Visit note: folding camera quadcopter, full-sphere picture

The customer builds flying cameras for a large electronics brand, which reopens the price every January and expects it to fall. They want a folding quadcopter that films the whole sphere at once, for hikers and travellers. Volume is 100,000 a year.

What they need:
- 249 g ready to fly. At 250 g the owner falls into a stricter legal class.
- It must also lift 42 g more, for a bigger battery later.
- 22 minutes of hover.
- Folded, without propellers, it fits a case pocket of 160 x 110 x 90 mm.
- Each of the two lenses sees its whole half of the sphere with nothing of the aircraft in it, and propeller shake stays out of the picture.
- After landing on a flat floor, no lens is nearer than 5 mm to the ground.
- Dry weather, air up to 40 °C.
- The owner unfolds it, changes the battery and replaces a scratched front glass without opening the aircraft.

Given parts: two fisheye modules of 9 g, 200 degrees each, with a 15.6 mm square body, a 13 mm barrel and an M16 x 0.5 thread at the front; a video processor 14 mm square that gives off 4 W. It charges by USB-C, and the plug's moulding is 12.35 x 6.5 mm. It takes a microSD card.

Money: the pieces that we make ourselves may cost $30 a set, boards not included. Cameras, chips and cells come at the customer's prices. The price will be pushed every year, so nothing should depend on hand fitting.

On our side: we are a plastics moulder with small metal parts and an assembly line. Our presses stop at 150 MPa, and broad walls under 0.8 mm in fibre-filled plastic do not fill. Our die casters pour aluminium, not magnesium.

# The design

**A slab that the lenses cannot see**

Two lenses back to back leave a blind slab between them, and the whole aircraft has to live in it. I could run the lens column through the middle of the body, but the cells are 62 mm long and would have to be split round it. So the lenses go at the two ends of a tall pod at the nose, with their front elements about 38 mm above and below its middle.

The rear arms must sit lower than the front ones to fold, so I lean the pod back 8 degrees and the slab slopes with the aircraft. Upright, the lower lens's plane would lie 3 mm above the rear feet, and they would show. Leaning, the highest point of the top cover lies 29 mm above the pod's middle, measured along the lenses.

One casting holds both fisheyes and two forward cameras. Milling it from solid would give better seats, but $30 for the whole set rules that out. It is die cast in A380 with 1.1 mm walls, the cameras are glued to cast seats, and calibration takes up the rest. Magnesium would be lighter, but we do not cast it.

The pod hangs on four silicone dampers of 1.2 N/mm. With about 39 g of pod that gives √(4800/0.039)/2π = 56 Hz, against 110 Hz from the propellers in hover, so about a third of the shake passes. Pegs stop the travel at 0.5 mm. The gyro that steadies the picture rides in the pod.

**Lift**

249 g weighs 2.44 N, or 0.61 N a rotor. For a given thrust the ideal hover power falls as the propeller grows: 120 mm would need 27% more than 152 mm. The rotor axes stand 156 mm apart fore and aft, which just keeps 152 mm discs clear of each other. I expect 0.62 N at 6,600 rpm and 1.7 N at 11,000.

The motors are bought stators and magnet rings on our own turned and milled 6061 bases and tops. The blades are glass-filled nylon, 0.8 mm thick at the tip because no broad wall thinner than that fills. They swing free on posts and the spin pulls them straight.

**Folding into 110 mm**

Open, the propellers span about 380 mm, so fixed arms are out. The front arms fold back 106.5 degrees and the rear ones forward 110 degrees. The hinges lie 30 mm apart in height, so the folded arms pass one above the other.

A friction hinge would let an arm rest half open. I use a spring-loaded face cam with two teeth instead. The spring gives 32 N, the mean radius is 2.13 mm and the flanks stand at 46.5 degrees. With friction of 0.15 a front arm holds 32 × 2.13 × tan 55° = 97 N mm and a rear one, where the spring sits a little slacker, 91, against about 40 from motor torque and wind. The crests slope too, so an arm let go midway runs on to a stop. All four hinges use the same pin, cam, spring and bush. That makes 400,000 of each a year, which suits metal injection moulding in 420 stainless for pin and cam.

Each arm is a hollow tube with the motor cup, glued to a root with the knuckle. In one piece, the knuckle would block the core that forms the hollow. Three motor wires run through the tube and round the knuckle in an open groove.

**Standing up unseen**

The front support has to stand well ahead of the centre of mass. A fixed leg there, long enough to lift the lower lens, reaches past that lens's plane, and so into the picture. The two short legs therefore lie in the belly in flight and swing down 90 degrees on a common shaft. They end past vertical against the belly, so landing loads stay out of the gears.

They meet the floor when they point 49 degrees down, and at 291 g they then carry about 2.5 N at a lever of 15.4 mm. Friction of 0.5 under the feet, 19.6 mm below the shaft, adds to that: 2.5 × (15.4 + 0.5 × 19.6) = 63 N mm. A 6 mm gearmotor through 11 and 26 teeth gives 55 N mm rated and bears 130 for the second or so that the swing takes. A ratcheting face clutch holds about 75 N mm and lets the owner move a leg by hand without breaking the gearbox.

**Body, heat and leads**

A glass-filled nylon frame carries everything, with 0.8 mm walls and windows in the battery tunnel's roof, floor and sides. The belly is the same material, because it seats the hinges. The top cover carries no load, so it is plain nylon at 0.7 mm. The frame needs one mould slide, at the tail, for the tunnel and the ports.

The battery slides in from the tail. A latch on its case holds it, and a spring pushes it out when the latch is pressed. A rib on the case stops it at the mouth if it is upside down.

The motor driver board lies over the pack, next to the plug, so the heavy current has a short way.  The main board hangs under the tunnel. A 0.7 mm squeezed pad takes the processor's heat to a cast plate with two packs of folded fins: 0.0007/(6 × 0.000196) = 0.6 K/W, or 2.4 K at 4 W. A 20 mm fan draws air in behind the pod, and ducts lead it under the main board to the fins and out at the tail.

**Building and opening it**

Arms are finished with motors and wires first, then pinned into the frame. The two upper boards and the cover follow, then the main board, the heat sink with the belly sensors, and the pod from below. The belly's leads have loops, so they are plugged while it hangs 50 mm under the frame. Four screws hold the belly, and behind it the main board's sockets face down within reach. Blades go on last before the battery; a moulded pip marks the clockwise ones and the arms that take them.

**Against the brief**

- 249 g: missed on present figures. The pieces come to 249 g, but loose leads and glue add an estimated 5 g. Before release about 5 g must come out of the circuit boards, the battery case and the two castings, or the owner falls into the stricter class; where they can spare it has to be worked out. The first article must be weighed before anyone claims the class.
- 42 g more: 6.8 N of thrust against 2.85 N leaves 2.4 times the weight, to be tested. The legs then work above their rated torque but below what the clutch holds. The bigger pack itself is not designed.
- 22 minutes: missed. 7.2 V × 2.36 Ah = 17 Wh, over an estimated 46 W, is 22.2 minutes. That would empty the pack and leave no reserve, and an empty pack drops the aircraft. So the flight controller lands it by itself when 15% of the charge is left. That is worth 3.3 minutes, and coming down from 120 m at 1 m/s takes 2. It leaves 22.2 × 0.85 = 18.9 minutes of hover. Whether 15% is early enough in wind and with an aged pack is to be tested. Bigger cells would break the 249 g, so I ask the buyer: may the full 22 minutes wait for the bigger battery?
- Case pocket: met, at 141 x 96 x 81.4 mm against 160 x 110 x 90, without the blades. How the blades lie in the pocket is to be tested.
- Clear half sphere: met, but by little. The cover stays at 29 mm and the rim of the lens ring at 37.2, against 38 for the front element. Of the 10 degrees that each module sees beyond its half, the ring leaves only about 6 clear, and the body no more toward the tail, so stitching is to be tested.
- Propeller shake: to be tested. If the third that passes shows in the picture, the dampers must be softer.
- Lens off the floor: met with the legs out, at about 6.5 mm under the lower glass and 5.6 under the rear belly camera. Set down open and unpowered with the legs in, the aircraft rests on the lower glass; the owner has to pull the legs out first. That leaves the glass at risk, so I ask the buyer whether this step may be left to the owner.
- 40 °C: to be tested. The battery's own board is the hot spot. It relies on the cell tabs and the socket to carry heat away. Its losses, and the processor's rise over the air, have to be worked out first.
- Unfolding and battery: met. The arms swing by hand, leaving their stops at 97/86 = 1.1 N at the motor and needing a little more as the spring is squeezed, and the latch takes a thumb, with 5 N.
- Front glass: to be tested. It sits in a ring that unscrews, but the ring offers the fingers only a plain rim 1.5 mm high. If they slip, it needs notches.
- USB-C and card: met. The plug's moulding passes 0.45 mm below the battery cap, and the card has its own slot beside it.
- $30: not costed. The common hinge set, the unmachined casting and the moulded metal gears serve it, but the set must be priced before release.
- No hand fitting: not shown. No step of the assembly trims or shims a piece, but whether the plays cover the moulding tolerances has to be calculated.

Two more weak spots. The top cover fills right at our presses' limit of 150 MPa; before its mould is cut, a filling calculation must settle whether it needs another gate or a thicker wall. And a 10 N knock on a front motor against its open stop would bring a belly hinge rib of 1.4 mm to an estimated 93 MPa of about 110. The rib is therefore 1.8 mm thick, which makes it 93 × 1.4/1.8 = 72 MPa, but a hard crash may still crack it, from about 10 × 110/72 = 15 N. Drop tests must show whether it has to grow again. The model still has the circuit boards, battery case and castings at their full weight.

design.py (build123d, millimetres) builds the pieces and their assembly, and ends with product, the parts list, where each made piece names the folder of its shop programs. Its other words: bodies: what moves as one, the first standing still; joins: how the copies of a body hold; joints: a tree, each at 0 in the pose drawn; stops: copies that meet at the end of a range; couples: gears, screws, belts and cables; followers: pushed along until they touch; springs: their two ends; cables: drawn only; order: each copy with the way it comes from, and how far; show: about six seconds of the product at work; limbs: a latch, tab or flap that bends as part of its piece; yearly: how many are made in a year; spec: the ratings, loads, sizes and flows of such a product; drives: what moves each axis; tools: tool points with their payload; balances: it walks, flies, swims or balances. Part 1 of 4:

FILE: design.py
"""Folding 249 g quadcopter with a 360-degree camera. x across, y toward the tail, z up; arms open, legs stowed."""

import functools
import math

from build123d import *


WALL, SHELL = 1.0, 0.9  # PC-ABS: small mouldings, and the pod's shell
RIB = 0.8  # glass-filled nylon: frame, arms, and the belly, which seats the hinges
COVER_WALL = 0.7  # plain nylon, which runs thinner and weighs less; the cover carries nothing
DRAFT, SHUT_OFF = 1.0, 3.0  # the second for the edges of notches and windows, where steel shuts on steel
COVE = 0.4  # radius of the inside corners between moulded walls
PLAY, GLUE_GAP = 0.12, 0.16  # across running and glued fits of moulded pieces

# Body. Outlines are lists of corners (u, v, radius); of a symmetric one only the right half is given.
TAIL = 134
BAY_HALF, BAY_BACK = 17, 42  # the pod's bay between the cheeks
SHOULDER = [(BAY_HALF, 23, 2), (20.3, 16.6, 3), (36, 20.4, 4), (37.8, 28, 9), (37, 34.5, 6), (28, 46, 10)]
REAR_LUG = [(26.2, 109.4, 2), (35.4, 116.4, 3.5), (34.6, 123, 8), (32.2, 130, 3), (25, 131.6, 3)]
PLAN = [(BAY_HALF, BAY_BACK, 2.5), *SHOULDER, (24.9, 74, 60), (26.2, 94, 60), *REAR_LUG, (22, TAIL, 3)]
SHOULDER_BOTTOM, SHOULDER_SEAM, SHOULDER_DECK, SHOULDER_TOP = 36.5, 41.5, 55.8, 57.5
LUG_BOTTOM, LUG_SEAM, LUG_DECK, LUG_TOP = 8.2, 11.8, 26.5, 28.8
BELLY_SEAM = [(0, SHOULDER_SEAM), (46, SHOULDER_SEAM), (106, LUG_SEAM), (150, LUG_SEAM)]  # (y, z)
TOP_SEAM = [(0, SHOULDER_DECK), (50, SHOULDER_DECK), (107, LUG_DECK), (150, LUG_DECK)]
# Belly: y, floor z, floor half width, edge radius, knee x, knee z, flare x, flare z
KEEL = [(12, 17, 23.1, 1.6, 23.8, 36.6, 30, 37.8), (34, 16.6, 23.1, 1.6, 23.8, 36.4, 30.5, 37.8), (46, 15.4, 23.2, 1.8, 23.9, 34, 30.5, 39),
        (56, 13.3, 23.1, 2.2, 23.8, 28, 28.6, 36), (66, 12.2, 22.8, 2.6, 23.5, 23, 27, 31), (78, 11.1, 22.6, 3, 23.4, 19, 26.2, 25),
        (95, 10, 22.8, 3, 24.8, 13.5, 27.4, 17.2), (110, 7.8, 23, 3, 25.4, 9.6, 27.6, 12.4), (127, 7.4, 23, 3, 25.4, 9.2, 27.6, 12.4), (137, 8.8, 22.6, 3, 25, 10.4, 27.2, 13.2)]
CHEEK_EDGE = 20.4
CHEEK = [(11, 52, 4), (14, 45.4, 4), (17, 40.6, 4.4), (21, 35.6, 6.4), (27, 28.6, 9), (34, 21.2, 9.6), (38, 18.2, 9.6), (44, 17.6, 9.6)]  # z, front y, depth of the inner bevel
SHOULDER_ROUND = [(0, 2.6), (0.3, 1.5), (1, 0.6), (2.2, 0), (3.8, -0.3), (7, -0.5)]  # height over the face, inset
LOWER_LUG = [(20, 111.4, 1), (33.8, 112.6, 3), (33.8, 123, 8), (32.4, 130.2, 3), (20, 133, 1)]
LUG_ROUND = [(0, 1.4), (0.3, 0.8), (1, 0.3), (2.2, -0.1), (3.6, -0.4), (6, -0.8)]
CAP_ROUND = [(0, 1.6), (0.2, 0.9), (0.6, 0.3), (1.2, -0.15), (2.2, -0.5), (5, -0.9)]
# Top cover: y, crown z, crown half width, eave z, eave x, foot z, foot x
CROWN = [(38, 57.6, 11, 55.6, 22, 48, 33), (46, 60, 13, 56.4, 24.6, 48, 33), (54, 61.4, 14, 56.4, 25.2, 47, 31), (64, 62.2, 14, 55.4, 24.4, 43, 27.8),
         (77, 62, 14, 54, 23.4, 36, 26.2), (96, 59.8, 14, 51.6, 23, 27, 27.6), (116, 56.2, 14.5, 49.4, 22.8, 22, 27.4), (137, 51.4, 15, 47.2, 22.6, 22, 27)]

# Belly sensors stand on two blisters whose faces look a little forward.
SENSOR_TILT = -6
FRONT_BLISTER_AT, REAR_BLISTER_AT = (0, 76.4, 9.6), (0, 118.2, 3.8)  # the two downward cameras
FRONT_BLISTER = [(5.2, -7.2, 7), (15.4, 20, 6.2)]
REAR_BLISTER = [(7.8, -19, 6.6), (7.4, 7.6, 7)]
FRONT_BLISTER_RISE = [(0, 0), (0.25, -0.7), (0.9, -1.7), (1.7, -3.4), (2.6, -5.6), (4.4, -7.6)]
REAR_BLISTER_RISE = [(0, 0), (0.3, -0.6), (1.2, -1.4), (2.5, -2.4), (3.7, -4), (4.8, -6.2), (6.4, -8)]
RANGER_Y, RANGER_X, RANGER_D = 13.3, 6.1, 7.3
LIGHT_Y, LIGHT_SIZE = -12.2, (10.6, 7.4)
EYE_D = 10.6

SENSOR_DEPTH = 7.5  # from a blister's face to its seat on the heat sink
CAMERA_BODY, CAMERA_BARREL, CAMERA_LENGTH = 7.6, 6.2, 7.4
DOWEL, CAMERA_DOWELS, RANGER_DOWELS, LED_DOWELS = (1.5, 0.9), (2.5, 2.5), (6.6, 1.8), (1.3, 1.3)  # two cast pegs locate each sensor

# Screws: thread, length, head diameter, head height
LIGHT_SCREW, SHORT_SCREW, LONG_SCREW, SINK_SCREW = ((1.4, length, 2.6, 0.6) for length in (3, 4, 5, 7))
BELLY_SCREW, HINGE_SCREW, RETAINER_SCREW = (1.6, 6, 3, 0.8), (1.6, 6, 3, 0.8), (1.6, 3, 4.4, 0.6)
MOTOR_SCREW, BLADE_SCREW = (1.4, 2.5, 2.6, 0.6), (1.2, 2, 4.4, 0.8)
PILOT, CLEAR, BOSS = 1.15, 1.6, 3.2  # for the 1.4 screws
BELLY_SCREW_AT = (29.5, 126.6)
# x, y and the face that the cover's boss stands on: the front screws lie under the belly, and an L-key reaches the rear ones in the battery bay
COVER_SCREWS = [(6, 47.6, SHOULDER_DECK), (13.5, 128.6, 46.9)]
SEAM_KEYS = [(26.2, 62), (25.1, 75), (25.8, 88)]  # places on the waist where the frame backs the walls of belly and cover

# Battery tunnel, at its front and at the tail: y, half width, floor z, roof z
TUNNEL = [(57, 18, 27.3, 44.8), (TAIL, 18.7, 26.6, 45.5)]
BULKHEAD = 56.4  # its inner face
# Windows in the roof and in the floor: x, y, width, length
ROOF_WINDOWS = [*((0, y, 12, 9.6) for y in (69.6, 80.8, 92, 103.2, 114.4)), *((way * 14.5, y, 5.4, length) for way in (1, -1) for y, length in ((62.4, 8), (82.8, 18)))]
FLOOR_WINDOWS = [*((x, y, 10, 10) for x in (-11.4, 0, 11.4) for y in (74, 94.6, 106, 117.4)), *((x, y, 8.6, 7.4) for x in (-10, 0, 10) for y in (61.4, 84.3)), (0, 127.6, 16, 7.6)]
# Windows in its sides, open toward the belly or the cover: inner x, y, length, z of the end
LOW_WINDOWS, HIGH_WINDOWS = [(16.8, 61.8, 6.2, 41.5), (16, 74, 9.6, 37.5)], [(12, 103, 9.6, 33), (12, 119.6, 10.2, 29.6)]
DECK_WINDOWS = [(22.8, 27, 5.4, 9), (22.2, 39.5, 5.4, 9)]
KNUCKLE_CORE = [(27.8, 35.2, 0.8), (34.6, 35.2, 0.8), (27.8, 43.6, 0.8)]
WELL_HALF, WELL_FRONT, WELL_BACK = 19.7, 49.8, 68  # the opening in the deck for the driver board
LEAD_SLOT = (21.4, 97, 3.2, 9)  # x, y and size of the rear motor leads' way through the deck
BATTERY_PLAY, BATTERY_HEADROOM, BATTERY_FRONT, BATTERY_WALL, BATTERY_CAP, CAP_FACE = 0.2, 0.9, 57.6, 0.9, 1.4, 1
BATTERY_SOLE = 0.05  # play under the pack, which slides on the tunnel's floor
RAIL_X, GUIDE_H = 8.7, 2.2  # a rail under the roof on the left; on the right the pack's guide rib, which stops it at the mouth if it is upside down
CELL, CELL_SEAL, CELL_PAD, THERMISTOR = (33, 62, 6.6), 2, (28, 7, 2.6), (1.2, 4, 15.8, 76)  # 1.6 is left over the cells for swelling; thermistor: d, length, x, y
CELL_Y, CELL_Z = 97, 35.6
# The latch's barbs reach 1 past the roof's face, and 5 N on its pad free them; the spring, at 9 N, then pushes the pack out by 3.
LATCH_ROOT, LATCH_CATCH, LATCH_HALF, LATCH_THICK, LATCH_BARB, LATCH_PRESS = 117, 130.5, 5.6, 1.5, 1.9, 6.5
EJECT_X, EJECT_Z, EJECT_SPRING = 13.2, 41.4, (3.6, 0.45, 5.5, 11, 8)  # spring: outside, wire, fitted, free, coils
SOCKET, SOCKET_Z = (13, 4.6, 4.4), 40
BLADE_CONTACTS, CONTACT = (-4.8, -2.2, 0, 2.2, 4.8), (0.6, 2.6)  # minus, data, thermistor, enable, plus
KEY_X, KEY_D, KEY_RIM_D, KEY_REACH, KEY_PROUD, GAUGE_X = 8, 5, 9.2, 0.85, 0.4, (-11, -8, -5, -2)
KEY_SWITCH, KEY_GAP = 2.05, 0.2  # C&K KMR2 on its solder; its stroke is 0.25
BATTERY_END = TAIL + 0.1 + BATTERY_CAP

# Boards: half width, front y, back y, underside z, thickness; their screws on the right
DRIVER_BOARD, DRIVER_SCREWS = (18.6, 51, 98, 48.6, 0.8), [(16.2, 70.6), (16.2, 95)]
SATELLITE_BOARD, SATELLITE_SCREWS = (15, 99.5, 122, 49, 0.8), [(12, 111)]
MAIN_BOARD, MAIN_SCREWS = (20.6, 66, 132.6, 20.4, 0.8), [(17.6, 84), (17.6, 127.6)]
MAIN_NECK = (15.4, 80)  # between the legs' wells
PACK_BOARD, PACK_BOARD_Y = (33, 14.2, 0.8), BATTERY_FRONT + SOCKET[1]
KEY_BOARD, KEY_BOARD_Y = (34.4, 7.4, 0.8), BATTERY_END - CAP_FACE - KEY_REACH - KEY_GAP - KEY_SWITCH
LIGHT_BOARD, LIGHT_BOARD_AHEAD, LIGHT_SCREW_Z = (10, 27, 0.8), 10.6, 10.8
PROCESSOR, PROCESSOR_Y, HEAT_PAD, HEAT_GAP = (14, 14, 1.2), 92, 1, 0.7  # the pad is squeezed by 30%
SHIELD, SHIELD_SHEET, SHIELD_CORNER, SHIELD_VENTS, SHIELD_VENT_D = (15, 15, 2), 0.15, 0.8, (-3, 3), 1.2
SHIELDS = [(0, 87), (-8.2, 108.5), (8.2, 108.5)]  # over the core supply, the radio and the inertial sensors

FRONT_PHASES, REAR_PHASES, PHASE_PITCH = (16.4, 60), (16.4, 81.8), 5.6
DRIVER_SOCKET, SATELLITE_SOCKET = (-13.4, 53.2), (-10.6, 103)
# The main board's sockets all face down, clear of the heat sink, where a finger reaches them with the belly off.
HARNESS_SOCKET, LEG_SOCKET, FAN_SOCKET, FORE_SOCKET = (-10, 69), (-10.2, 75), (10.6, 69), (10.2, 77)
POD_SOCKET, AFT_SOCKET, COAX_SOCKET, RECEIVER_SOCKET = (17.4, 95.4), (17.4, 109), (17.6, 88.6), (-17.4, 107.4)
PACK_TABS_X, PACK_TABS_Z, THERMISTOR_LEADS_X, KEY_FLEX_X, LIGHT_LEADS_Z = 11, 31.8, 14.6, -12, -3.6
PATCH, PLUG, PLUG_Y = (15, 15, 2), (14, 3.8), 55.4
USB_X, USB_Z, USB_MOUTH = -8.6, 22.9, (9.8, 4)  # USB-C shell 8.94 x 3.26
CARD_X, CARD_Z, CARD_MOUTH = 6.4, 21.8, (12.6, 2.8)  # microSD 11 x 1, and a fingernail
STATUS_Z, STATUS_SIZE = 18.6, (8, 1.8)
VENTS = [*((x, 15.2, 6.8, 3.8) for x in (-16, -8, 0, 8, 16)), (12.4, 18.75, 14, 1.7), (-12.4, 18.75, 14, 1.7)]  # x, z, width, height
SINK_HALF, SINK_NOSE, SINK_FRONT, SINK_SHOULDER, SINK_BACK, SINK_PLATE = 14, 4.8, 72.4, 83, 126, 1
SINK_WINDOW = (9.1, 118, 6.2, 13.6)  # x, y, width, length: behind the fins, where no heat is left to spread
FINS, FINS_X, FINS_Y = (0.15, 1.3, 6, 7, 28), 5.9, 96  # strip, pitch, height, count, length
DUCT_HALF, DUCT_FRONT, DUCT_SKIRT, DUCT_BACK, BAFFLE_Y = 10.3, 51.2, 15.9, 66.9, 100.6
FAN, FAN_Z, FAN_HOLES = (20, 6), 34.8, 16
GRILLE_HALF, GRILLE_BOTTOM, GRILLE_TOP = 13.8, 17.6, 45
MESH_PITCH, MESH_HOLE, GRILLE_THICK = 3.3, 2.4, 1.5
POD_LEAD_X, POD_LEAD_Z, POD_LEAD_D, POD_LEAD_HOLE = 12.1, 42.4, 1.6, 4.5  # in notches of the frame; x in the pod's back

# Legs and their drive
LEG_Y, LEG_Z = 51.6, 19.6  # the cross shaft
LEG_WELL_X, LEG_WELL_FRONT, LEG_WELL_BACK, LEG_WELL_TOP = 17.6, 46.5, 77.5, 24.2
LEG_HUB_R, LEG_TIP_R, LEG_LENGTH, LEG_STOWED, LEG_SWING = 4.1, 1.8, 23.5, -16, 90
LEG_INNER, LEG_OUTER, LEG_STEP = 19.2, 23.5, (7, 1.1)  # the sole steps back beside the hub: how far aft, and by how much
LEG_SHAFT_D, LEG_SHAFT_FLAT, LEG_SHAFT_HALF = 2, 0.7, 22
GEAR_MODULE, GEAR_TEETH, PINION_TEETH, GEAR_X, GEAR_WIDTH = 0.3, 26, 11, 8.9, 2.2
# Long teeth, which stay in mesh when the load takes up the bearings' play: shift and addendum, and the whole depth, in modules
GEAR_TOOTH, PINION_TOOTH, TOOTH_DEPTH = (-0.1, 1.3), (0.3, 1), 2.5
GEAR_ROOM_D = GEAR_MODULE * (GEAR_TEETH + 2 * sum(GEAR_TOOTH)) + 0.6  # a shallow hollow in the belly's floor
PINION_SHAFT_D, PINION_JOURNAL = 1.5, (2.6, 1.9)
LEG_MOTOR_D, LEG_MOTOR_LENGTH, LEG_GEARBOX, LEG_MOTOR_FACE = 6, 21, 10, 7.4
LEG_MOTOR_Y, LEG_MOTOR_END = LEG_Y + GEAR_MODULE * (GEAR_TEETH + PINION_TEETH) / 2 + 0.05, LEG_MOTOR_FACE - LEG_MOTOR_LENGTH
# Lifting the aircraft onto its legs takes 0.045 N m, and 0.06 with the large battery on a grippy floor. The gearmotor gives 0.055 there, and bears 0.13.
# The greased clutch holds 0.075, which is the drive's peak, and ratchets at 0.09, which is 0.04 at the gearmotor.
CLUTCH_R, CLUTCH_RISE, CLUTCH_FLANK, CLUTCH_HUB, CLUTCH_SPRING = 3, 0.5, 12.5, 2, (4.2, 0.7, 9, 11.6, 6)  # spring: outside, wire, fitted, free, coils
CLIP_T, CLIP_GROOVE, WASHER = 0.4, 1.5, (5, 2.2, 0.3)  # DIN 6799 1.5; ISO 7089 M2
HUB_X = GEAR_X + GEAR_WIDTH + CLUTCH_RISE + CLUTCH_HUB + 0.12
LEG_CLIPS_X = (GEAR_X - CLUTCH_SPRING[2] - WASHER[2] - CLIP_T, HUB_X)
CRADLES, CLAMP_SCREWS, CLAMP_Y, CLAMP_PLATE, MAGNET_X = (-7, 4), (-7, 10), LEG_MOTOR_Y + 5.2, 1, -5
JOURNAL_X, FACE_POST_X = GEAR_X + GEAR_WIDTH + 1.1, LEG_MOTOR_FACE + 0.3
CLAMP_SEAT = LEG_Z + 2.2
# The pinion climbs as the legs lift the aircraft. Two ribs of the clamp carry that to its right screw and to a heel behind it,
# and in the belly a web ties that screw's boss to the posts on both sides of the pinion.
CLAMP_RIB, CLAMP_HEEL, CLAMP_TAB = (0.9, 1.4), 3.1, 6.4  # rib: thickness, height
BOSS_WEB, BOSS_WEB_Y = 1.2, LEG_MOTOR_Y + 3.7

# Pod, in its own axes: z along the lenses, -y forward; "ahead" is measured forward of the lens axis.
POD_AT, POD_TILT = (0, 20, 41), -8
STEREO_HALF = 24.5
POD_NOSE, POD_FACE, POD_SPLIT, POD_SKIRT = 21.3, 14.3, -4.5, -9.5
LENS_SEAT, LENS_TIP, LENS_RING_D, LENS_RING_H, LENS_RING_BEVEL = 35, 40.7, 20.5, 2.2, (1.6, 0.7)
LENS_NECK_D, LENS_SKIRT, GLASS_D, GLASS_SEAT = 17.4, 2, 16.8, 1.4
# ahead, half width, inner z, outer z, inner radius, half width of the flat, depth of the side facet, its radius
SNOUT = [(-11, 13.9, 7, 34.95, 4, 10.9, 3, 1.5), (-3, 13.1, 8.4, 34.85, 4, 10.6, 3.6, 1.5), (4, 11.9, 10, 34.7, 4.5, 9.5, 4, 2), (11, 10.3, 12.4, 34.3, 4.6, 7, 4, 3),
         (17, 8.8, 15.5, 32.6, 5, 5.2, 3.5, 4.4), (POD_NOSE, 7.7, 17.9, 31.1, 5.3, 4.6, 3.1, 5.3)]
TRUNK = [(-11, 14.6, 32.2, 2), (4, 13.8, 20.6, 2), (POD_FACE, 7.2, 15.4, 1.6)]  # ahead, half width, half height, radius
WINDOW = (13.6, 11.2, 4.5)
DIFFUSER, DIFFUSER_TOP, DIFFUSER_WINDOW = (11.8, 27.4), (6.4, 26.6, 2.2), (9.6, 24)
FISHEYE_BLOCK, FISHEYE_BARREL, FISHEYE_FROM, FISHEYE_HEAD = 15.6, 13, 3.4, 30.4
CARRIER_AHEAD, CARRIER_WALL, CARRIER_HALF, CARRIER_END, SADDLES = 8.2, 1.1, 8.1, 29, (13, 23)
STEREO_SEAT, LENS_THREAD = 12.9, 16  # M16 x 0.5
POD_SCREW_X, POD_SCREW_Z = 11.3, 21.5
# Each damper sits on a peg of the pod, which reaches through the cheek and stops after 0.5: 2 at the lenses. At 1.2 N/mm each, the pod rings under 60 Hz.
DAMPERS = [(30.6, 52), (36.4, 32)]  # y, z in the body
DAMPER_NECK, DAMPER_D, DAMPER_EAR, DAMPER_PEG, DAMPER_TRAVEL = 4.6, 5.6, 14.3, 2, 0.5
SIDE_STOP = (15, 26.7, 5)  # a wedge on each cheek: x, y, height

# Arms, each in the axes of its hinge: x along the arm, z = 0 under the knuckle.
KNUCKLE_R, KNUCKLE_H, ROOT_HALF, KNUCKLE_PLAY = 4.7, 10, 4.2, 0.3
GATE_FLAT = 0.3  # on the knuckle's back, so that the gate's vestige clears the pocket
MOTOR_TILT, MOTOR_OFFSET = 4, 4.8
FRONT = dict(hinge=(33.1, 30, 42.4), sweep=-17.1, fold=106.5, reach=86.2, drop=-6.4, side=1, seam=17, slant=32, foot=False, spin=-111.7, park=72)
REAR = dict(hinge=(30, 119.3, 12.7), sweep=22.7, fold=-110, reach=83.8, drop=-8, side=-1, seam=15.6, slant=-30, foot=True, spin=-64.4, park=60)
ARMS = [(FRONT, 1), (FRONT, -1), (REAR, 1), (REAR, -1)]  # with the hand: 1 right, -1 left, seen from the front
FRONT_POCKET = [(35.6, 24.8, 0), (31.2, 18.2, 0), (46, 16, 0), (46, 48, 0), (28.5, 48, 0), (28.5, 30, 0), (32.4, 25.75, 0)]
REAR_POCKET = [(25.6, 119.3, 0), (26.1, 104, 0), (40, 104, 0), (40, 131, 0), (36, 131, 0), (33.4, 125.36, 0), (28.8, 123.45, 0)]
FRONT_MOUTH, REAR_MOUTH = (0, 1, 2, 3), (1, 2, 3, 4)  # the sides of these outlines that open to the outside
STOP_BRACE = (-112, 1.8, 2, 2)  # behind a front arm's open stop: angle round the hinge, thickness, length of its horn's crest, and height over the seam
LEAD_NOTCHES = [(28, 35.9), (25.2, 113.6)]  # where the leads leave the front and the rear pocket
CUP_R, CUP_H, CUP_WIDEST, CUP_FLOOR, CUP_WALL, CAP_D = 9, 6.6, 5, 3.1, 0.9, 15.1
# Tube, from the motor's axis toward the root: x, middle y, half width, top z
TUBE = [(2, 0.9, 7.3, 5.9), (6.4, 1.5, 7.2, 6.1), (9.6, 3.2, 5.6, 6.6), (13.4, 4.3, 4.6, 7.2), (19, MOTOR_OFFSET, 4.2, 8.1), (45, MOTOR_OFFSET, 4.45, 9.8), (78, MOTOR_OFFSET, 4.75, 11.9)]
TUBE_ROOM = [(4.5, 4.3, 2.2, 1.9, 4.85), (19, MOTOR_OFFSET, 3.22, 1.52, 7.22), (80, MOTOR_OFFSET, 3.82, 1, 11.1)]  # x, middle y, half width, floor, roof
ARM_TOP_R, ARM_BELLY, TUBE_SOLE, PLUG_LENGTH = 2.2, 2, 0.1, 8
GROOVE_END, GROOVE_H, LEAD_WAY = 10.6, 3.6, (4.6, 5.2, 6.1, 2)  # way through the root: width, height, middle z, and its floor at the knuckle
FOOT_H, FOOT_ANGLE, FOOT_GROOVE = 4.1, 34, 0.4
MARK = (2, 0.3, 22, 12)  # a pip on the clockwise blades and on the arms that take them: d, height, place on the arm and on the blade
ANTENNA = (32, 0.5, 3)

# Hinge cartridge: 32 N on greased flanks of 46 degrees hold the open arm with 0.1 N m, against 0.04 from motor and wind.
# The crests slope by 18 degrees, so that the arm runs on to the nearer stop; there 10 degrees of flank are left for play and wear
PIN_D, PIN_END, PIN_HEAD, PIN_FLANGE_D, PIN_FLANGE, PIN_FLATS, PIN_PLAY = 3, -1.9, 11.7, 6.8, 1.3, 5.6, 0.2
CAM_D, CAM_RISE, CAM_BASE, CAM_KEY, CAM_LOBES = 5.5, 1.3, 1.1, (7, 1.3), 2
CAM_RIDGE, CAM_SHOULDER, CAM_FALL, CAM_FOOT = 0.5, 23, 0.28, 49  # degrees from a tooth's middle, and how far its crest falls
KNUCKLE_FLOOR, HINGE_SPRING = 0.9, (5.2, 0.9, 6.35, 7.5, 3)  # spring: outside, wire, fitted, free, coils
CAM_Z, FRONT_POCKET_WALL, REAR_POCKET_WALL = KNUCKLE_FLOOR + HINGE_SPRING[2], 1.6, 1.1
BUSH_D, BUSH_FLANGE_D, BUSH_FLANGE = 4.6, 8.4, 0.8

# Motor, in its own axes: z = 0 under the cap
BELL_BOTTOM, BELL_SEAM, BELL_TOP, BELL_CHAMFER = 7.3, 12.4, 13.6, 0.4
STATOR_D, STATOR_Z, STATOR_H, STATOR_BORE, COIL = 14, 7.8, 3.2, 6.6, 0.7
YOKE_BORE, AIR_GAP, BASE_D, BASE_FLANGE, BASE_STEP_D, MOTOR_SCREW_R, LEAD_ANGLE = 16.9, 0.25, 13.6, 1.6, 7.6, 5.2, 140
SHAFT_D, BEARING_D, BEARING_H, BEARING_FLANGE = 2, 5, 2.3, (6.1, 0.6)  # F682ZZ
BEARING_SEAT, SHAFT_KNURL = BEARING_D - 0.01, SHAFT_D + 0.04
HUB_D, HUB_H, SPIGOT_H, POST_D, POST_H = 3.2, 0.4, 0.4, 2.8, 4
SPOKE_WINDOW_R, SPOKE_WINDOW_D, SPOKE_WINDOW_ANGLES = 5.3, 3.6, (45, 90, 135, 225, 270, 315)

# A rotor lifts 0.62 N at 6600 rpm and 1.8 A, and 1.7 N at 11000 rpm and 4.5 A, for which its winding of 0.4 ohm needs 6.4 V.
# Propeller blade: distance from the pivot, leading edge y, trailing edge y, pitch angle, thickness, rise
PROP_R, BLADE_PIVOT, BLADE_ROOT_D, BLADE_ROOT_H, BLADE_Z = 76.2, 5, 5, 3.85, 1.6
BLADE_NOSE, BLADE_CAMBER = 1, 0.045  # length of the round nose; camber as a share of the chord
BLADE_EDGE, BLADE_TAPER = 0.3, 1.2  # the trailing edge, and its taper, which is short because the mould fills no wide wall under 0.8
BLADE_LEAD, BLADE_LAG = 137, 126  # how far a blade swings until it meets the other one, or the motor
BLADE = [(1.6, 1.5, -1.5, 0, 2.6, 0.5), (3.6, 2.1, -2.1, 8, 2.1, 0.6), (6, 4.1, -4.3, 16, 1.4, 0.9), (9, 5.5, -7, 19, 1.05, 1.2), (13, 5.7, -9.3, 20, 0.95, 1.5), (20, 5.6, -9.8, 18.5, 0.9, 1.8),
         (32, 5.5, -8.8, 16, 0.85, 2.4), (46, 5.1, -6.9, 14.5, 0.85, 2.8), (60, 4.3, -4.1, 11.5, 0.85, 3.3), (69.5, 3.2, -2, 9, 0.8, 3.7), (PROP_R - BLADE_PIVOT, 2.2, -1.5, 9, 0.8, 3.8)]


# ---------------------------------------------------------------- outlines and lofts

SIDE = Plane.YZ  # sketches in (y, z), along x
ACROSS = Plane((0, 0, 0), x_dir=(1, 0, 0), z_dir=(0, -1, 0))  # sketches in (x, z), toward the nose
UP = (Align.CENTER, Align.CENTER, Align.MIN)
DOWN = (Align.CENTER, Align.CENTER, Align.MAX)


def tan(degrees):
    return math.tan(math.radians(degrees))


def polar(radius, degrees):
    return radius * math.cos(math.radians(degrees)), radius * math.sin(math.radians(degrees))


def both(half):
    """A symmetric outline from its right half."""
    return [*half, *((-u, v, r) for u, v, r in reversed(half))]


def oblong(width, height, radius, u=0, v=0):
    return [(u + i * width / 2, v + j * height / 2, radius) for i, j in ((1, -1), (1, 1), (-1, 1), (-1, -1))]


def pair(solid):
    """A feature of the right side and its twin on the left."""
    return [solid, solid.mirror(Plane.YZ)]


def along(line, u):
    """The height of a broken line at u."""
    (u0, v0), (u1, v1) = next(((a, b) for a, b in zip(line, line[1:]) if u <= b[0]), line[-2:])
    return v0 + (v1 - v0) * (u - u0) / (u1 - u0)


def turns(corners):
    """Each corner with the directions of the edges into and out of it."""
    points = [Vector(u, v) for u, v, _ in corners]
    return [(p, (p - points[k - 1]).normalized(), (points[(k + 1) % len(points)] - p).normalized(), corners[k][2]) for k, p in enumerate(points)]


def inset(corners, by):
    """An anticlockwise outline moved inward, by one size or by one for each corner."""
    out = []
    for (p, a, b, r), d in zip(turns(corners), by if isinstance(by, list) else [by] * len(corners)):
        p += Vector(-a.Y - b.Y, a.X + b.X) * (d / (1 + a.dot(b)))
        out.append((p.X, p.Y, r and max(r - math.copysign(1, a.cross(b).Z) * d, 0.25)))
    return out


def outline(corners, height=0.0):
    """Lines and arcs round the corners; radii too large for their edge shrink to fit."""
    legs = turns(corners)
    halves = [tan(a.get_angle(b) / 2) for _, a, b, _ in legs]
    wanted = [leg[3] * t for leg, t in zip(legs, halves)]
    fits = [min(1, 0.94 * (legs[k][0] - legs[k - 1][0]).length / max(wanted[k] + wanted[k - 1], 1e-9)) for k in range(len(legs))]
    arcs = []
    for k, (p, a, b, _) in enumerate(legs):
        run = wanted[k] * min(fits[k], fits[(k + 1) % len(legs)])
        arcs.append((p + Vector(0, 0, height) - a * run, a, p + Vector(0, 0, height) + b * run, run))
    edges = []
    for k, (start, way, end, run) in enumerate(arcs):
        edges.append(Edge.make_line(arcs[k - 1][2], start))
        if run:
            edges.append(Edge.make_tangent_arc(start, way, end))
    return Wire(edges)


def eased(rows, count):
    """Rows at even steps on curves that pass through the given ones and never overshoot them."""
    steps = [math.dist(a[:3], b[:3]) for a, b in zip(rows, rows[1:])]
    rates = [[(v - u) / h for u, v in zip(a, b)] for a, b, h in zip(rows, rows[1:], steps)]
    slopes = [rates[0], *([2 * p * q / (p + q) if p * q > 0 else 0 for p, q in zip(a, b)] for a, b in zip(rates, rates[1:])), rates[-1]]
    out = []
    for i in range(count):
        s, k = i * sum(steps) / (count - 1), 0
        while k < len(steps) - 1 and s > steps[k]:
            s, k = s - steps[k], k + 1
        t, h = s / steps[k], steps[k]
        out.append([(1 + 2 * t) * (1 - t) ** 2 * a + t * (1 - t) ** 2 * h * p + t * t * (3 - 2 * t) * b + t * t * (t - 1) * h * q for a, b, p, q in zip(rows[k], rows[k + 1], slopes[k], slopes[k + 1])])
    return out


def stack(levels, plane=Plane.XY, smooth=False):
    """A loft through (height, corners) levels."""
    return Solid.make_loft([plane.location * outline(corners, height) for height, corners in levels], ruled=not smooth)


def drafted(corners, start, end, draft=DRAFT, plane=Plane.XY):
    """A prism that narrows from start to end; a negative draft widens it."""
    return stack([(start, corners), (end, inset(corners, abs(end - start) * tan(draft)))], plane)


def flared(corners, start, end, drafts):
    """A prism on sharp corners that widens from start to end, each side by its own draft."""
    out = [abs(end - start) * tan(draft) for draft in drafts]
    moved = [p + (a * out[k] - b * out[k - 1]) / a.cross(b).Z for k, (p, a, b, _) in enumerate(turns(corners))]
    return stack([(start, corners), (end, [(p.X, p.Y, 0) for p in moved])])


def prism(corners, start, end, plane=Plane.XY):
    return Solid.extrude(Face(plane.location * outline(corners, start)), plane.z_dir * (end - start))


def cushion(corners, face, way, profile, wall=0.0):
    """A pad with a flat face and a soft edge, which widens by its (height, inset) profile; with wall, the room inside it."""
    rows = eased(profile, 7)
    levels = []
    for k, (height, by) in enumerate(rows):
        a, b = rows[max(k - 1, 0)], rows[min(k + 1, len(rows) - 1)]
        lean = math.atan2(a[1] - b[1], b[0] - a[0])
        levels.append((height + wall * math.sin(lean), by + wall * math.cos(lean)))
    lift = wall - levels[0][0]
    return stack([(face + way * (height + lift * (1 - k / 6)), inset(corners, by)) for k, (height, by) in enumerate(levels)], smooth=True)


def peg(x, y, start, end, d, draft=DRAFT, plane=Plane.XY):
    """A round boss or core pin, d across at start, that narrows toward end."""
    base = Plane(plane.from_local_coords((x, y, start)), z_dir=plane.z_dir * math.copysign(1, end - start))
    length = abs(end - start)
    return Solid.make_cone(d / 2, d / 2 - length * tan(draft), length, base) if draft else Solid.make_cylinder(d / 2, length, base)


def boss(x, y, start, end, d, root):
    """A drafted boss, d across at start, whose foot runs out in a cove on the face at the height root."""
    way, foot = math.copysign(1, end - start), d / 2 + COVE + 0.05
    profile = [(0, start, 0), (foot, start, 0), (foot, root - way * 0.04, 0), (d / 2, root - way * 0.04, COVE), (d / 2 - abs(end - start) * tan(DRAFT), end, 0), (0, end, 0)]
    return Pos(x, y) * turned(profile)


def turned(profile):
    """A solid of revolution about z through (radius, z, corner radius)."""
    return Solid.revolve(Face(Plane.XZ.location * outline(profile)), 360, Axis.Z)


def under(line, lift=0.0, plane=SIDE):
    """All that lies under a broken line of the side view."""
    return prism([(line[0][0], -60, 0), (line[-1][0], -60, 0), *((u, v + lift, 0) for u, v in reversed(line))], -90, 90, plane)


def coved(room, way, radius=COVE):
    """A room with the edges of its end face rounded; way points to that end."""
    return room.solid().fillet(radius, max(room.faces(), key=lambda face: face.center().dot(Vector(way))).edges())


def cove_section(point, first, second):
    """A cove's section between two faces, given by their normals. It is sunk a little, so that it cuts into both."""
    middle, half = (first + second).normalized(), first.get_angle(second) / 2
    centre = point + middle * ((COVE - 0.02) / math.cos(math.radians(half)))
    a, crown, b, root = centre - first * COVE, centre - middle * COVE, centre - second * COVE, point - middle * 0.15
    return Wire([Edge.make_three_point_arc(a, crown, b), Edge.make_line(b, root), Edge.make_line(root, a)])


def coves(part, shortest, where=lambda point: True):
    """Coves for the sharp inside corners of a part that are at least so long, and whose two walls are wide enough for one."""
    sides, out = {}, []
    for face in part.faces():
        for edge in face.edges():
            sides.setdefault(edge, []).append((face, face.normal_at(edge @ 0.5).cross(edge % 0.5)))
    for edge, walls in sides.items():
        if len(walls) != 2 or edge.length < shortest or edge.is_closed or not where(edge @ 0.5):
            continue
        (_, inward), (second, onward) = walls
        if inward.dot(second.normal_at(edge @ 0.5)) > 0 and 70 < inward.get_angle(onward) < 135 and all(face.distance_to(edge @ 0.5 + across * COVE) < 0.06 for face, across in walls):
            steps = 1 if (edge @ 0.5 - (edge @ 0 + edge @ 1) / 2).length < 0.01 else 8
            points = [edge @ (k / steps) for k in range(steps + 1)]
            out.append(Solid.make_loft([cove_section(point, *(face.normal_at(point) for face, _ in walls)) for point in points]))
    return out


# ---------------------------------------------------------------- outer forms; with a wall, the rooms inside them

@functools.cache
def plan_form(way, wall=0.0):
    """The body's plan, drafted upward (1) or downward (-1) from the belly seam."""
    plan = both(PLAN)
    return stack([(z, inset(plan, [wall + way * (z - along(BELLY_SEAM, y)) * tan(DRAFT) for _, y, _ in plan])) for z in (-2, 66)])


def keel_section(y, floor, half, radius, knee_x, knee_z, flare_x, flare_z, wall):
    corners = inset(both([(half, floor, radius), (knee_x, knee_z, 0), (flare_x, flare_z, 0), (flare_x + 0.5, flare_z + 14, 0)]), wall * 1.04)
    edge, knee, flare, top = (Vector(u, y, v) for u, v, _ in corners[:4])
    run = max(radius - wall / 2, 0.8)
    start, end = edge - Vector(run, 0, 0), edge + (knee - edge).normalized() * min(run, (knee - edge).length * 0.6)
    cove = knee + (end - knee).normalized() * min(8, (knee - end).length * 0.9)
    right = [Edge.make_bezier(start, edge, end), Edge.make_bezier(end, cove, knee, flare), Edge.make_line(flare, top)]
    across = [Edge.make_line(Vector(-p.X, p.Y, p.Z), p) for p in (start, top)]
    return Wire([across[0], *right, across[1], *(e.mirror(Plane.YZ) for e in reversed(right))])


def blister_place(at):
    return Location(at, (SENSOR_TILT, 0, 0))


def leg_well(wall=0.0):
    """The recess in which the right leg lies."""
    roof = [(LEG_WELL_FRONT, 4, 0), (LEG_WELL_BACK + 2.4, 4, 0), (LEG_WELL_BACK - 1, 17.6, 2.5), (LEG_Y + 3, LEG_WELL_TOP, 8), (LEG_WELL_FRONT + 0.35, LEG_WELL_TOP, 3)]
    plan = [(LEG_WELL_X, LEG_WELL_FRONT - 3, 0), (34, LEG_WELL_FRONT - 3, 0), (34, LEG_WELL_BACK + 6, 0), (LEG_WELL_X, LEG_WELL_BACK + 6, 0)]
    return prism(inset(roof, -wall), 10, 33, SIDE) & drafted(inset(plan, -wall - 0.15), 2, LEG_WELL_TOP + 4, DRAFT)


@functools.cache
def belly_form(wall=0.0):
    keel = Solid.make_loft([keel_section(*row, wall) for row in eased(KEEL, 18)])
    rows = eased(CHEEK, 9)
    nose = stack([(z + wall * 0.68, both([(45, 0, 0), (45, y + wall * 0.8, 0), (CHEEK_EDGE + wall * 0.6, y + wall * 0.8, 2), (15 + wall * 0.6, y + bevel + wall * 0.9, 3)])) for z, y, bevel in rows], smooth=True)
    shoulder = cushion([(BAY_HALF - 2.6, 27.4, 3), *SHOULDER[1:5], (27, 47, 6), (BAY_HALF - 2.6, 47, 3)], SHOULDER_BOTTOM, 1, SHOULDER_ROUND, wall * 1.15)
    lug = cushion(LOWER_LUG, LUG_BOTTOM, 1, LUG_ROUND, wall * 1.15)
    front = blister_place(FRONT_BLISTER_AT) * cushion(both(FRONT_BLISTER), 0, 1, FRONT_BLISTER_RISE, wall)
    rear = blister_place(REAR_BLISTER_AT) * cushion(both(REAR_BLISTER), 0, 1, REAR_BLISTER_RISE, wall)
    return keel.cut(nose).fuse(*pair(shoulder), *pair(lug), front, rear).cut(*pair(leg_well(wall))) & plan_form(-1, wall * 1.1)


@functools.cache
def cover_form(wall=0.0):
    crown = stack([(-y, inset([(foot_x, foot_z, 0), (eave_x, eave_z, 5), (half, top - 0.7, 9), (0, top + 0.2, 90), (-half, top - 0.7, 9), (-eave_x, eave_z, 5), (-foot_x, foot_z, 0)], [wall * k for k in (1.02, 1.02, 1.1, 1, 1.1, 1.02, 1.02)]))
                   for y, top, half, eave_z, eave_x, foot_z, foot_x in eased(CROWN, 12)], ACROSS, smooth=True)
    shoulder = cushion([(BAY_HALF - 1.6, 26, 3), *SHOULDER[1:5], (28, 46.5, 8), (BAY_HALF - 1.6, 58, 3)], SHOULDER_TOP, -1, CAP_ROUND, wall * 1.15)
    lug = cushion([(19, 104, 1), *REAR_LUG[1:4], (19, 133, 1)], LUG_TOP, -1, CAP_ROUND, wall * 1.15)
    return crown.fuse(*pair(shoulder), *pair(lug)) & plan_form(1, wall * 1.3)


@functools.cache
def pod_form(wall=0.0):
    rows = eased(SNOUT, 8)
    rows[-1][0] -= wall
    rows[0][0] -= wall
    snout = stack([(ahead, inset(both([(half, inner + wall * 0.2, r0), (half, outer - facet, r1), (flat, outer, r1)]), wall * 1.05)) for ahead, half, inner, outer, r0, flat, facet, r1 in rows], ACROSS, smooth=True)
    trunk = stack([(ahead - wall * back, oblong(2 * (half - wall * thick), 2 * (high - wall * 1.2), r)) for (ahead, half, high, r), back, thick in zip(TRUNK, (1, 0.3, 1), (1, 1, 0.6))], ACROSS)
    return trunk.fuse(snout, snout.mirror(Plane.XY))


def hinge_place(arm, hand=1):
    """The axes of an arm's hinge. The left arms are the right ones mirrored in y."""
    x, y, z = arm["hinge"]
    return Location((hand * x, y, z), (0, 0, arm["sweep"] if hand > 0 else 180 - arm["sweep"]))


def motor_place(arm, hand=1):
    """The motor's axes in those of the hinge: it leans outward, and stands clear of the body when folded."""
    return Location((arm["reach"], -hand * arm["side"] * MOTOR_OFFSET, arm["drop"]), (0, MOTOR_TILT, 0))


def arm_section(middle, half, bottom, top, belly=ARM_BELLY, top_r=ARM_TOP_R):
    """Flat on top and round underneath; belly is how far that rounding runs."""
    right = [(half - belly, bottom, belly), (half - 0.1, bottom + belly * 1.15, 2 * belly), (half + 0.05, top, top_r)]
    return [(middle + u, v, r) for u, v, r in both(right)]


def beyond_seam(arm, gap=0.0):
    """The tube's side of the slanted seam, in the hinge's axes."""
    return prism(oblong(60, 160, 0), gap, 130, Plane((arm["seam"], 0, 4), x_dir=(0, 1, 0), z_dir=(1, 0, tan(arm["slant"]))))


def tube_room(arm, play=0.0):
    return stack([(-x, inset(arm_section(arm["side"] * y, half, floor, roof, 1.5, 1.4), play)) for x, y, half, floor, roof in TUBE_ROOM], SIDE)


def root_rows(arm):
    """x, half width, bottom, top and rounding of the root, from the knuckle to past the seam."""
    rows = [(0, ROOT_HALF, 0.1, KNUCKLE_H - 0.1, 0.8), (7, ROOT_HALF, 0.1, KNUCKLE_H - 0.2, 0.9)]
    if arm is FRONT:
        rows.append((10.5, ROOT_HALF - 0.3, 0.6, KNUCKLE_H - 0.2, 1.5))  # the waist
    for x in (arm["seam"] - 1, arm["seam"] + 6):
        back = arm["reach"] - x
        floor = arm["drop"] + back * tan(MOTOR_TILT)
        rows.append((x, along([(r[0], r[2]) for r in TUBE], back), floor + TUBE_SOLE, floor + along([(r[0], r[3]) for r in TUBE], back), 2.2))
    return rows


def root_plug(arm):
    """It is glued into the tube. Its underside runs level with the hinge, so that a slide can leave it."""
    start, end = arm["reach"] - arm["seam"] + 6, arm["reach"] - arm["seam"] - PLUG_LENGTH
    seat = arm["reach"] - arm["seam"] + (4.4 if arm["slant"] < 0 else -0.8)
    room = lambda x, k: along([(row[0], row[k]) for row in TUBE_ROOM], x)
    sections = [(-x, inset(arm_section(arm["side"] * MOTOR_OFFSET, room(x, 2), room(seat, 3) + (seat - x) * tan(MOTOR_TILT + 0.6), room(x, 4), 1.5, 1.4), GLUE_GAP / 2)) for x in (start, end)]
    return motor_place(arm) * stack(sections, SIDE)


def lead_height(arm):
    """The middle of the leads' way, in the hinge's axes."""
    return (motor_place(arm) * Pos(arm["seam"] + PLUG_LENGTH - arm["reach"], 0, LEAD_WAY[2])).position.Z


def lead_way(arm):
    """The leads' way through the root into the tube; its floor rises toward the knuckle."""
    width, high, _, sill = LEAD_WAY
    way = drafted(oblong(width + 0.3, high + 0.3, 1, 0, lead_height(arm)), 28, 6.5, 0.6, SIDE)
    return way.cut(under([(0, sill + 0.2), (8.5, sill), (arm["seam"], lead_height(arm) - high / 2 - 0.4)], 0, ACROSS))


def lead_groove(arm, reach=12):
    """The open groove in which the leads lie round the knuckle."""
    groove = drafted(oblong(GROOVE_END + 8, GROOVE_H, 0.6, GROOVE_END / 2 - 4, KNUCKLE_H / 2), 0, -arm["side"] * reach, -DRAFT, ACROSS)
    return groove.cut(peg(0, 0, 0, KNUCKLE_H, CAM_D + 1.9, 0), prism(oblong(14, CAM_KEY[1] + 1.9, 0, CAM_KEY[0] / 2 - 6.1), 0, KNUCKLE_H))


def blade_chords():
    """For each section: its place, the leading and the trailing edge as (y, z), and its thickness."""
    return [(x, (lead, BLADE_Z + rise + lead * tan(pitch)), (trail, BLADE_Z + rise + trail * tan(pitch)), thick) for x, lead, trail, pitch, thick, rise in eased(BLADE, 30)]


def camber_line(lead, trail, share):
    """(y, z) of a blade's mean line, at a share of the chord from the leading edge."""
    y, z = (a + (b - a) * share for a, b in zip(lead, trail))
    return y, z + BLADE_CAMBER * (lead[0] - trail[0]) * 4 * share * (1 - share)

def aerofoil(x, lead, trail, thick):
    """A cambered section with a round nose, which tapers to a thin trailing edge."""
    chord, points = lead[0] - trail[0], []
    for k in range(-12, 13):
        share = (1 - math.cos(math.pi * k / 12)) / 2
        y, z = camber_line(lead, trail, share)
        nose, tail = min(share * chord / BLADE_NOSE, 1), min((1 - share) * chord / BLADE_TAPER, 1)
        half = math.sqrt(nose * (2 - nose)) * (BLADE_EDGE + (thick - BLADE_EDGE) * tail * (2 - tail)) / 2
        points.append(Vector(x, y, z + math.copysign(half, k)))
    return Wire([Edge.make_spline(points, parameters=list(range(25))), Edge.make_line(points[-1], points[0])])


def ramps(diameter, bore, base, lobes, falling, phase=0):
    """A ring on z = 0 with teeth whose helical flanks fall through (degrees from the middle, height); a tooth's middle lies at phase."""
    pitch, inner, outer = 360 / lobes, bore / 2 - 0.3, diameter / 2 + 0.3
    stations = [*falling, (pitch / 2, 0), *((pitch - angle, height) for angle, height in reversed(falling))]
    radial = lambda angle, height: Rot(0, 0, phase + angle) * (Plane.XZ.location * outline([(inner, 0, 0), (outer, 0, 0), (outer, base + height, 0), (inner, base + height, 0)]))
    lobe = Solid.make_loft([radial(*station) for station in stations], ruled=True)
    ring = peg(0, 0, -1, base + falling[0][1] + 1, diameter, 0).cut(peg(0, 0, -2, base + falling[0][1] + 2, bore, 0))
    return lobe.fuse(*(Rot(0, 0, k * pitch) * lobe for k in range(1, lobes))) & ring


def cam_ramps(diameter, bore, base):
    """A hinge cam's teeth: a gentle crest, then a steep flank."""
    profile = [(CAM_RIDGE, CAM_RISE), (CAM_SHOULDER, CAM_RISE - CAM_FALL), (CAM_FOOT, 0)]
    angles = [a + (b - a) * k / 3 for (a, _), (b, _) in zip(profile, profile[1:]) for k in range(3)]
    return ramps(diameter, bore, base, CAM_LOBES, [(0, CAM_RISE), *((angle, along(profile, angle)) for angle in angles), (CAM_FOOT, 0)])


def clutch_ramps(phase=0):
    """Four flat-topped teeth."""
    falling = [(0, CLUTCH_RISE), *(((45 - CLUTCH_FLANK + k * CLUTCH_FLANK) / 2, CLUTCH_RISE * (1 - k / 2)) for k in range(3))]
    return ramps(2 * CLUTCH_R, CLUTCH_R, 0.3, 4, falling, phase)


def gear_face(teeth, shift, addendum, phase):
    """Involute teeth of 20 degrees, with a tenth of a module of backlash on each wheel."""
    pitch_r = GEAR_MODULE * teeth / 2
    tip_r = pitch_r + (shift + addendum) * GEAR_MODULE
    base_r, root_r = pitch_r * math.cos(math.radians(20)), tip_r - TOOTH_DEPTH * GEAR_MODULE
    involute = lambda r: math.degrees(math.tan(a := math.acos(base_r / r)) - a)
    half = lambda r: math.degrees((math.pi / 2 - 0.1 + 2 * shift * tan(20)) * GEAR_MODULE / 2 / pitch_r) + involute(pitch_r) - involute(r)
    radii, edges = [base_r + (tip_r - base_r) * share for share in (0, 0.2, 0.55, 1)], []
    for k in range(teeth):
        at = phase + k * 360 / teeth
        rise, fall = ([Vector(*polar(r, at + way * half(r))) for r in radii[::-way]] for way in (-1, 1))
        feet = [Vector(*polar(root_r, a)) for a in (at - half(base_r), at + half(base_r), at + 360 / teeth - half(base_r))]
        edges += [Edge.make_line(feet[0], rise[0]), Edge.make_spline(rise), Edge.make_line(rise[-1], fall[0]), Edge.make_spline(fall), Edge.make_line(fall[-1], feet[1]), Edge.make_line(feet[1], feet[2])]
    return Face(Wire(edges))


def flatted(start, end, play=0.0, plane=Plane.XY, d=LEG_SHAFT_D):
    """The section of the D shafts."""
    return peg(0, 0, start, end, d + play, 0, plane) & prism(oblong(4, 2, 0, 0, LEG_SHAFT_FLAT * d / LEG_SHAFT_D + play / 2 - 1), start, end, plane)


def dowels(at, face, play=0.0):
    """Two pegs on a seat at z = face, which point to -z; with play, their holes."""
    d, high = DOWEL
    return [peg(way * at[0], way * at[1], face + 0.3, face - high - 4 * play, d + play + 0.1, 0 if play else 9) for way in (1, -1)]


# ---------------------------------------------------------------- body

def tunnel_at(y):
    """Half width, floor and roof of the battery tunnel."""
    return [along([(row[0], row[k]) for row in TUNNEL], y) for k in (1, 2, 3)]


def tunnel_form(front, back, side=0.0, floor=0.0, roof=0.0, radius=1.0):
    """The tunnel's taper between two places, grown sideways, downward and upward."""
    levels = [(y, *tunnel_at(y)) for y in (front, back)]
    return stack([(-y, oblong(2 * (half + side), top + roof - low + floor, radius, 0, (top + roof + low - floor) / 2)) for y, half, low, top in levels], ACROSS)


def tunnel_walls():
    """The tunnel's outside, drafted both ways from where the deck meets it; a bulkhead shuts its front."""
    thick = lambda y, z, way: RIB + 0.17 - way * (z - min(along(TOP_SEAM, y), 46)) * tan(0.55)
    side = lambda z, way: both([(tunnel_at(y)[0] + thick(y, z, way), y - thick(y, z, way) * (y == BULKHEAD), 0) for y in (BULKHEAD, WELL_BACK, TOP_SEAM[2][0], TAIL)])
    upper, lower = (stack([(z, side(z, way)) for z in (20, 50)]) for way in (1, -1))
    deck = under(TOP_SEAM, -RIB / 2)
    return upper.cut(deck).fuse(lower & deck) & tunnel_form(BULKHEAD - 2, TAIL + 1, 4, RIB, RIB, 0)


def guide_width(y):
    return along([(BATTERY_FRONT, 0.6), (TAIL, 1.6)], y)


def guide_form(front, back, side=0.0, roof=0.0):
    """The pack's guide rib, with flanks of 25 degrees; grown, its channel in the tunnel's roof."""
    def section(y):
        half, spread, foot, top = guide_width(y) / 2 + side, (GUIDE_H + roof + 0.3) * tan(25), battery_top(y) - 0.3, battery_top(y) + GUIDE_H + roof
        return [(RAIL_X - half - spread, foot, 0), (RAIL_X + half + spread, foot, 0), (RAIL_X + half, top, COVE), (RAIL_X - half, top, COVE)]
    return stack([(-y, section(y)) for y in (front, back)], ACROSS)


def air_duct():
    """A hood turns the fan's air down along the bulkhead; two skirts and a sill lead it under the main board, to the fins"""
    floor, top, board = tunnel_at(BULKHEAD)[1] - 0.4, tunnel_at(BULKHEAD)[2] + RIB, MAIN_BOARD[3] + MAIN_BOARD[4] + 0.2
    length, middle = BULKHEAD - 0.3 - DUCT_FRONT, (BULKHEAD - 0.3 + DUCT_FRONT) / 2
    cheeks = pair(drafted(oblong(RIB + 0.4, length, 0, DUCT_HALF + RIB / 2, middle), top - 0.2, floor, 0.55))
    roof = prism(oblong(2 * DUCT_HALF + 2.4, length + 0.1, 0, 0, middle), top - RIB - 0.05, top - 0.05)
    skirts = pair(drafted(oblong(RIB + 0.1, DUCT_BACK - BULKHEAD + 0.6, 0, DUCT_SKIRT, (DUCT_BACK + BULKHEAD) / 2), floor, board, 0.55))
    return [*cheeks, roof, *skirts, drafted(oblong(2 * DUCT_SKIRT, RIB + 0.1, 0, 0, DUCT_BACK), floor, board + 0.05, 0.55)]


def eject_boss():
    """It holds the spring that pushes the pack out"""
    half, top = EJECT_SPRING[0] / 2 + RIB + 0.1, tunnel_at(BULKHEAD)[2] + RIB - 0.1
    return prism([(EJECT_X + half, EJECT_Z - half, half - 0.3), (EJECT_X + half + 0.1, top, 0), (EJECT_X - half - 0.1, top, 0), (EJECT_X - half, EJECT_Z - half, half - 0.3)],
                 RIB + EJECT_SPRING[2] - BATTERY_FRONT, 0.3 - BULKHEAD, ACROSS)


def eject_bore():
    """A drop of glue holds the spring's first coil on its floor."""
    return peg(EJECT_X, EJECT_Z, EJECT_SPRING[2] - BATTERY_FRONT, -BULKHEAD - 1, EJECT_SPRING[0] + 0.1, -DRAFT, ACROSS)


def plug_notch():
    """The plug's grooves slide down its edges, so that the bulkhead takes the pack's push and pull."""
    return prism(oblong(PLUG[0] - 2 + PLAY, 12, 0, 0, SOCKET_Z + 3.3), 2 - BULKHEAD, -BULKHEAD - 1, ACROSS)


def knuckle_pocket(arm, wall=0.0, draft=-0.6):
    """The room in which a right arm swings; its two straight walls are the arm's stops, and its mouth opens wider toward the belly."""
    x, y, z = arm["hinge"]
    ceiling = z + KNUCKLE_H + KNUCKLE_PLAY + 5 * wall
    corners, mouth = (FRONT_POCKET, FRONT_MOUTH) if arm is FRONT else (REAR_POCKET, REAR_MOUTH)
    drafts = [SHUT_OFF if k in mouth and draft < 0 else -draft for k in range(len(corners))]
    return flared(inset(corners, -wall), ceiling, z - 2.5, drafts).fuse(peg(x, y, ceiling, z - 2.5, 2 * (KNUCKLE_R + KNUCKLE_PLAY + wall), draft))


def pin_place(arm, hand=1):
    """A hinge pin's crests lie half way through the fold."""
    return hinge_place(arm, hand) * Rot(0, 0, hand * arm["fold"] / 2)


def pin_flange(start, end, play=0.0):
    return peg(0, 0, start, end, PIN_FLANGE_D + play, 0) & prism(oblong(10, PIN_FLATS + min(play, PLAY), 0), start, end)


def tail_openings():
    """USB-C, microSD, status light and air outlets"""
    holes = [oblong(*USB_MOUTH, 1.2, USB_X, USB_Z), oblong(*CARD_MOUTH, 0.4, CARD_X, CARD_Z), oblong(*STATUS_SIZE, 0.8, 0, STATUS_Z), *(oblong(width, high, 0.8, x, z) for x, z, width, high in VENTS)]
    return [prism(hole, -TAIL - 2, 1.6 - TAIL, ACROSS) for hole in holes]


def well():
    """The opening in the deck for the driver board."""
    return drafted(oblong(2 * WELL_HALF, WELL_BACK - WELL_FRONT, 1, 0, (WELL_BACK + WELL_FRONT) / 2), 46, 60, -SHUT_OFF)


def damper_slots(k):
    """The upper dampers' necks slide up into the frame (0), and the belly slides up round the lower ones (1)."""
    (y, z), half, way = DAMPERS[k], DAMPER_NECK / 2, 1 - 2 * k
    mouth = SHOULDER_SEAM - way * 0.6
    end, wide = half - half * tan(SHUT_OFF) + 0.02, half + abs(z - mouth) * tan(SHUT_OFF) + 0.02
    return pair(prism([(y - end, z + way * half, half - 0.15), (y + end, z + way * half, half - 0.15), (y + wide, mouth, 0), (y - wide, mouth, 0)], BAY_HALF - 1.2, BAY_HALF + 1.7, SIDE))


def damper_tongues(k):
    """They stand on the other shell's rim, and shut those slots behind the necks."""
    (y, z), way = DAMPERS[k], 1 - 2 * k
    root, tip = SHOULDER_SEAM - way * 0.3, z - way * DAMPER_NECK / 2
    section = lambda level: oblong(RIB + 0.15 - 2 * abs(level - root) * tan(0.55), DAMPER_NECK + 2 * (abs(z - level) * tan(SHUT_OFF) - PLAY), 0, BAY_HALF + 0.53, y)
    return pair(stack([(level, section(level)) for level in (root, tip)]))


def side_stops():
    x, y, high = SIDE_STOP
    return pair(stack([(SHOULDER_SEAM, oblong(BAY_HALF + 0.5 - x, 1.2, 0, (BAY_HALF + 0.5 + x) / 2, y)), (SHOULDER_SEAM + high, oblong(0.3, 1, 0, BAY_HALF + 0.35, y))]))


def lead_notches():
    """The pod's leads are pressed into these before the belly goes on."""
    return pair(prism(oblong(POD_LEAD_D + 0.1, 3.8, 0.7, POD_LEAD_X, POD_LEAD_Z - 1), -BAY_BACK - 1.6, 0.6 - BAY_BACK, ACROSS))


def boss_cores():
    return [peg(way * BELLY_SCREW_AT[0], BELLY_SCREW_AT[1], LUG_DECK + 1, LUG_SEAM + 6, 2.6) for way in (1, -1)]


def roof_windows():
    windows = [oblong(width, length, 1.5, x, y) for x, y, width, length in ROOF_WINDOWS]
    latch = [oblong(3.4, 5, 0.3, way * (LATCH_HALF - 1.3), LATCH_CATCH - 2.2) for way in (1, -1)]
    plug = [oblong(PLUG[0] + 0.4, 3, 0, 0, BULKHEAD + 1.5), oblong(PLUG[0] - 2 + PLAY, 7, 0, 0, BULKHEAD + 2), oblong(PLUG[0] + 0.4, 2.1, 0, 0, BULKHEAD - RIB - 1.24)]
    return [prism(corners, 43, 48) for corners in (*windows, *latch, *plug)]


def side_windows():
    spans = [(*window, 24) for window in LOW_WINDOWS] + [(*window, 48) for window in HIGH_WINDOWS]
    return [side for x, y, length, end, mouth in spans for side in pair(drafted(oblong(20.4 - x, length, 0, (20.4 + x) / 2, y), end, mouth, -DRAFT))]


def knuckle_cores():
    """The front pockets' roofs are cored out from above."""
    return pair(drafted(KNUCKLE_CORE, FRONT["hinge"][2] + KNUCKLE_H + KNUCKLE_PLAY + WALL, SHOULDER_DECK + 1, -DRAFT))


def battery_way():
    """The tunnel, with the guide rib's channel in its roof and less the rail under it."""
    rail = stack([(-y, oblong(width, 2, 0.3, -RAIL_X, tunnel_at(y)[2] + 1.2 - BATTERY_HEADROOM)) for y, width in ((BULKHEAD - 2, 2), (TAIL + 9, 1))], ACROSS)
    return coved(tunnel_form(BULKHEAD, TAIL + 8), (0, -1, 0)).cut(rail).fuse(guide_form(BULKHEAD + 0.6, TAIL + 7, PLAY, BATTERY_PLAY))


def seam_key(x, y):
    """A rib on the frame's wall whose end lies inside the belly's rim, and a block on the deck inside the cover's."""
    seam, deck = along(BELLY_SEAM, y), along(TOP_SEAM, y)
    under_deck = under(TOP_SEAM, -RIB / 2)
    rib = drafted(oblong(3, 1.4, 0, x - 1.9, y), deck - 0.5, seam - 1.8, 0.6) & under_deck
    block = drafted(oblong(1.3, 3, 0.3, x - 2, y), deck - 1.5, deck + 2)
    return rib.cut(prism(oblong(3, 3, 0, x + 0.4, y), seam - 3, seam + 0.6)), block.cut(under_deck)


def frame_room():
    """The room under the deck, with a cove all round its ceiling."""
    ceiling = [(y, z - RIB * 1.05, radius) for (y, z), radius in zip(TOP_SEAM, (0, 2, 2, 0))]
    room = (plan_form(1, RIB) & prism([(0, -60, 0), (TOP_SEAM[-1][0], -60, 0), *reversed(ceiling)], -90, 90, SIDE)).solid()
    edges = [edge for face in room.faces() if face.normal_at().Z > 0.5 for edge in face.edges()]
    return room.fillet(COVE, [edge for edge in edges if edges.count(edge) == 1])
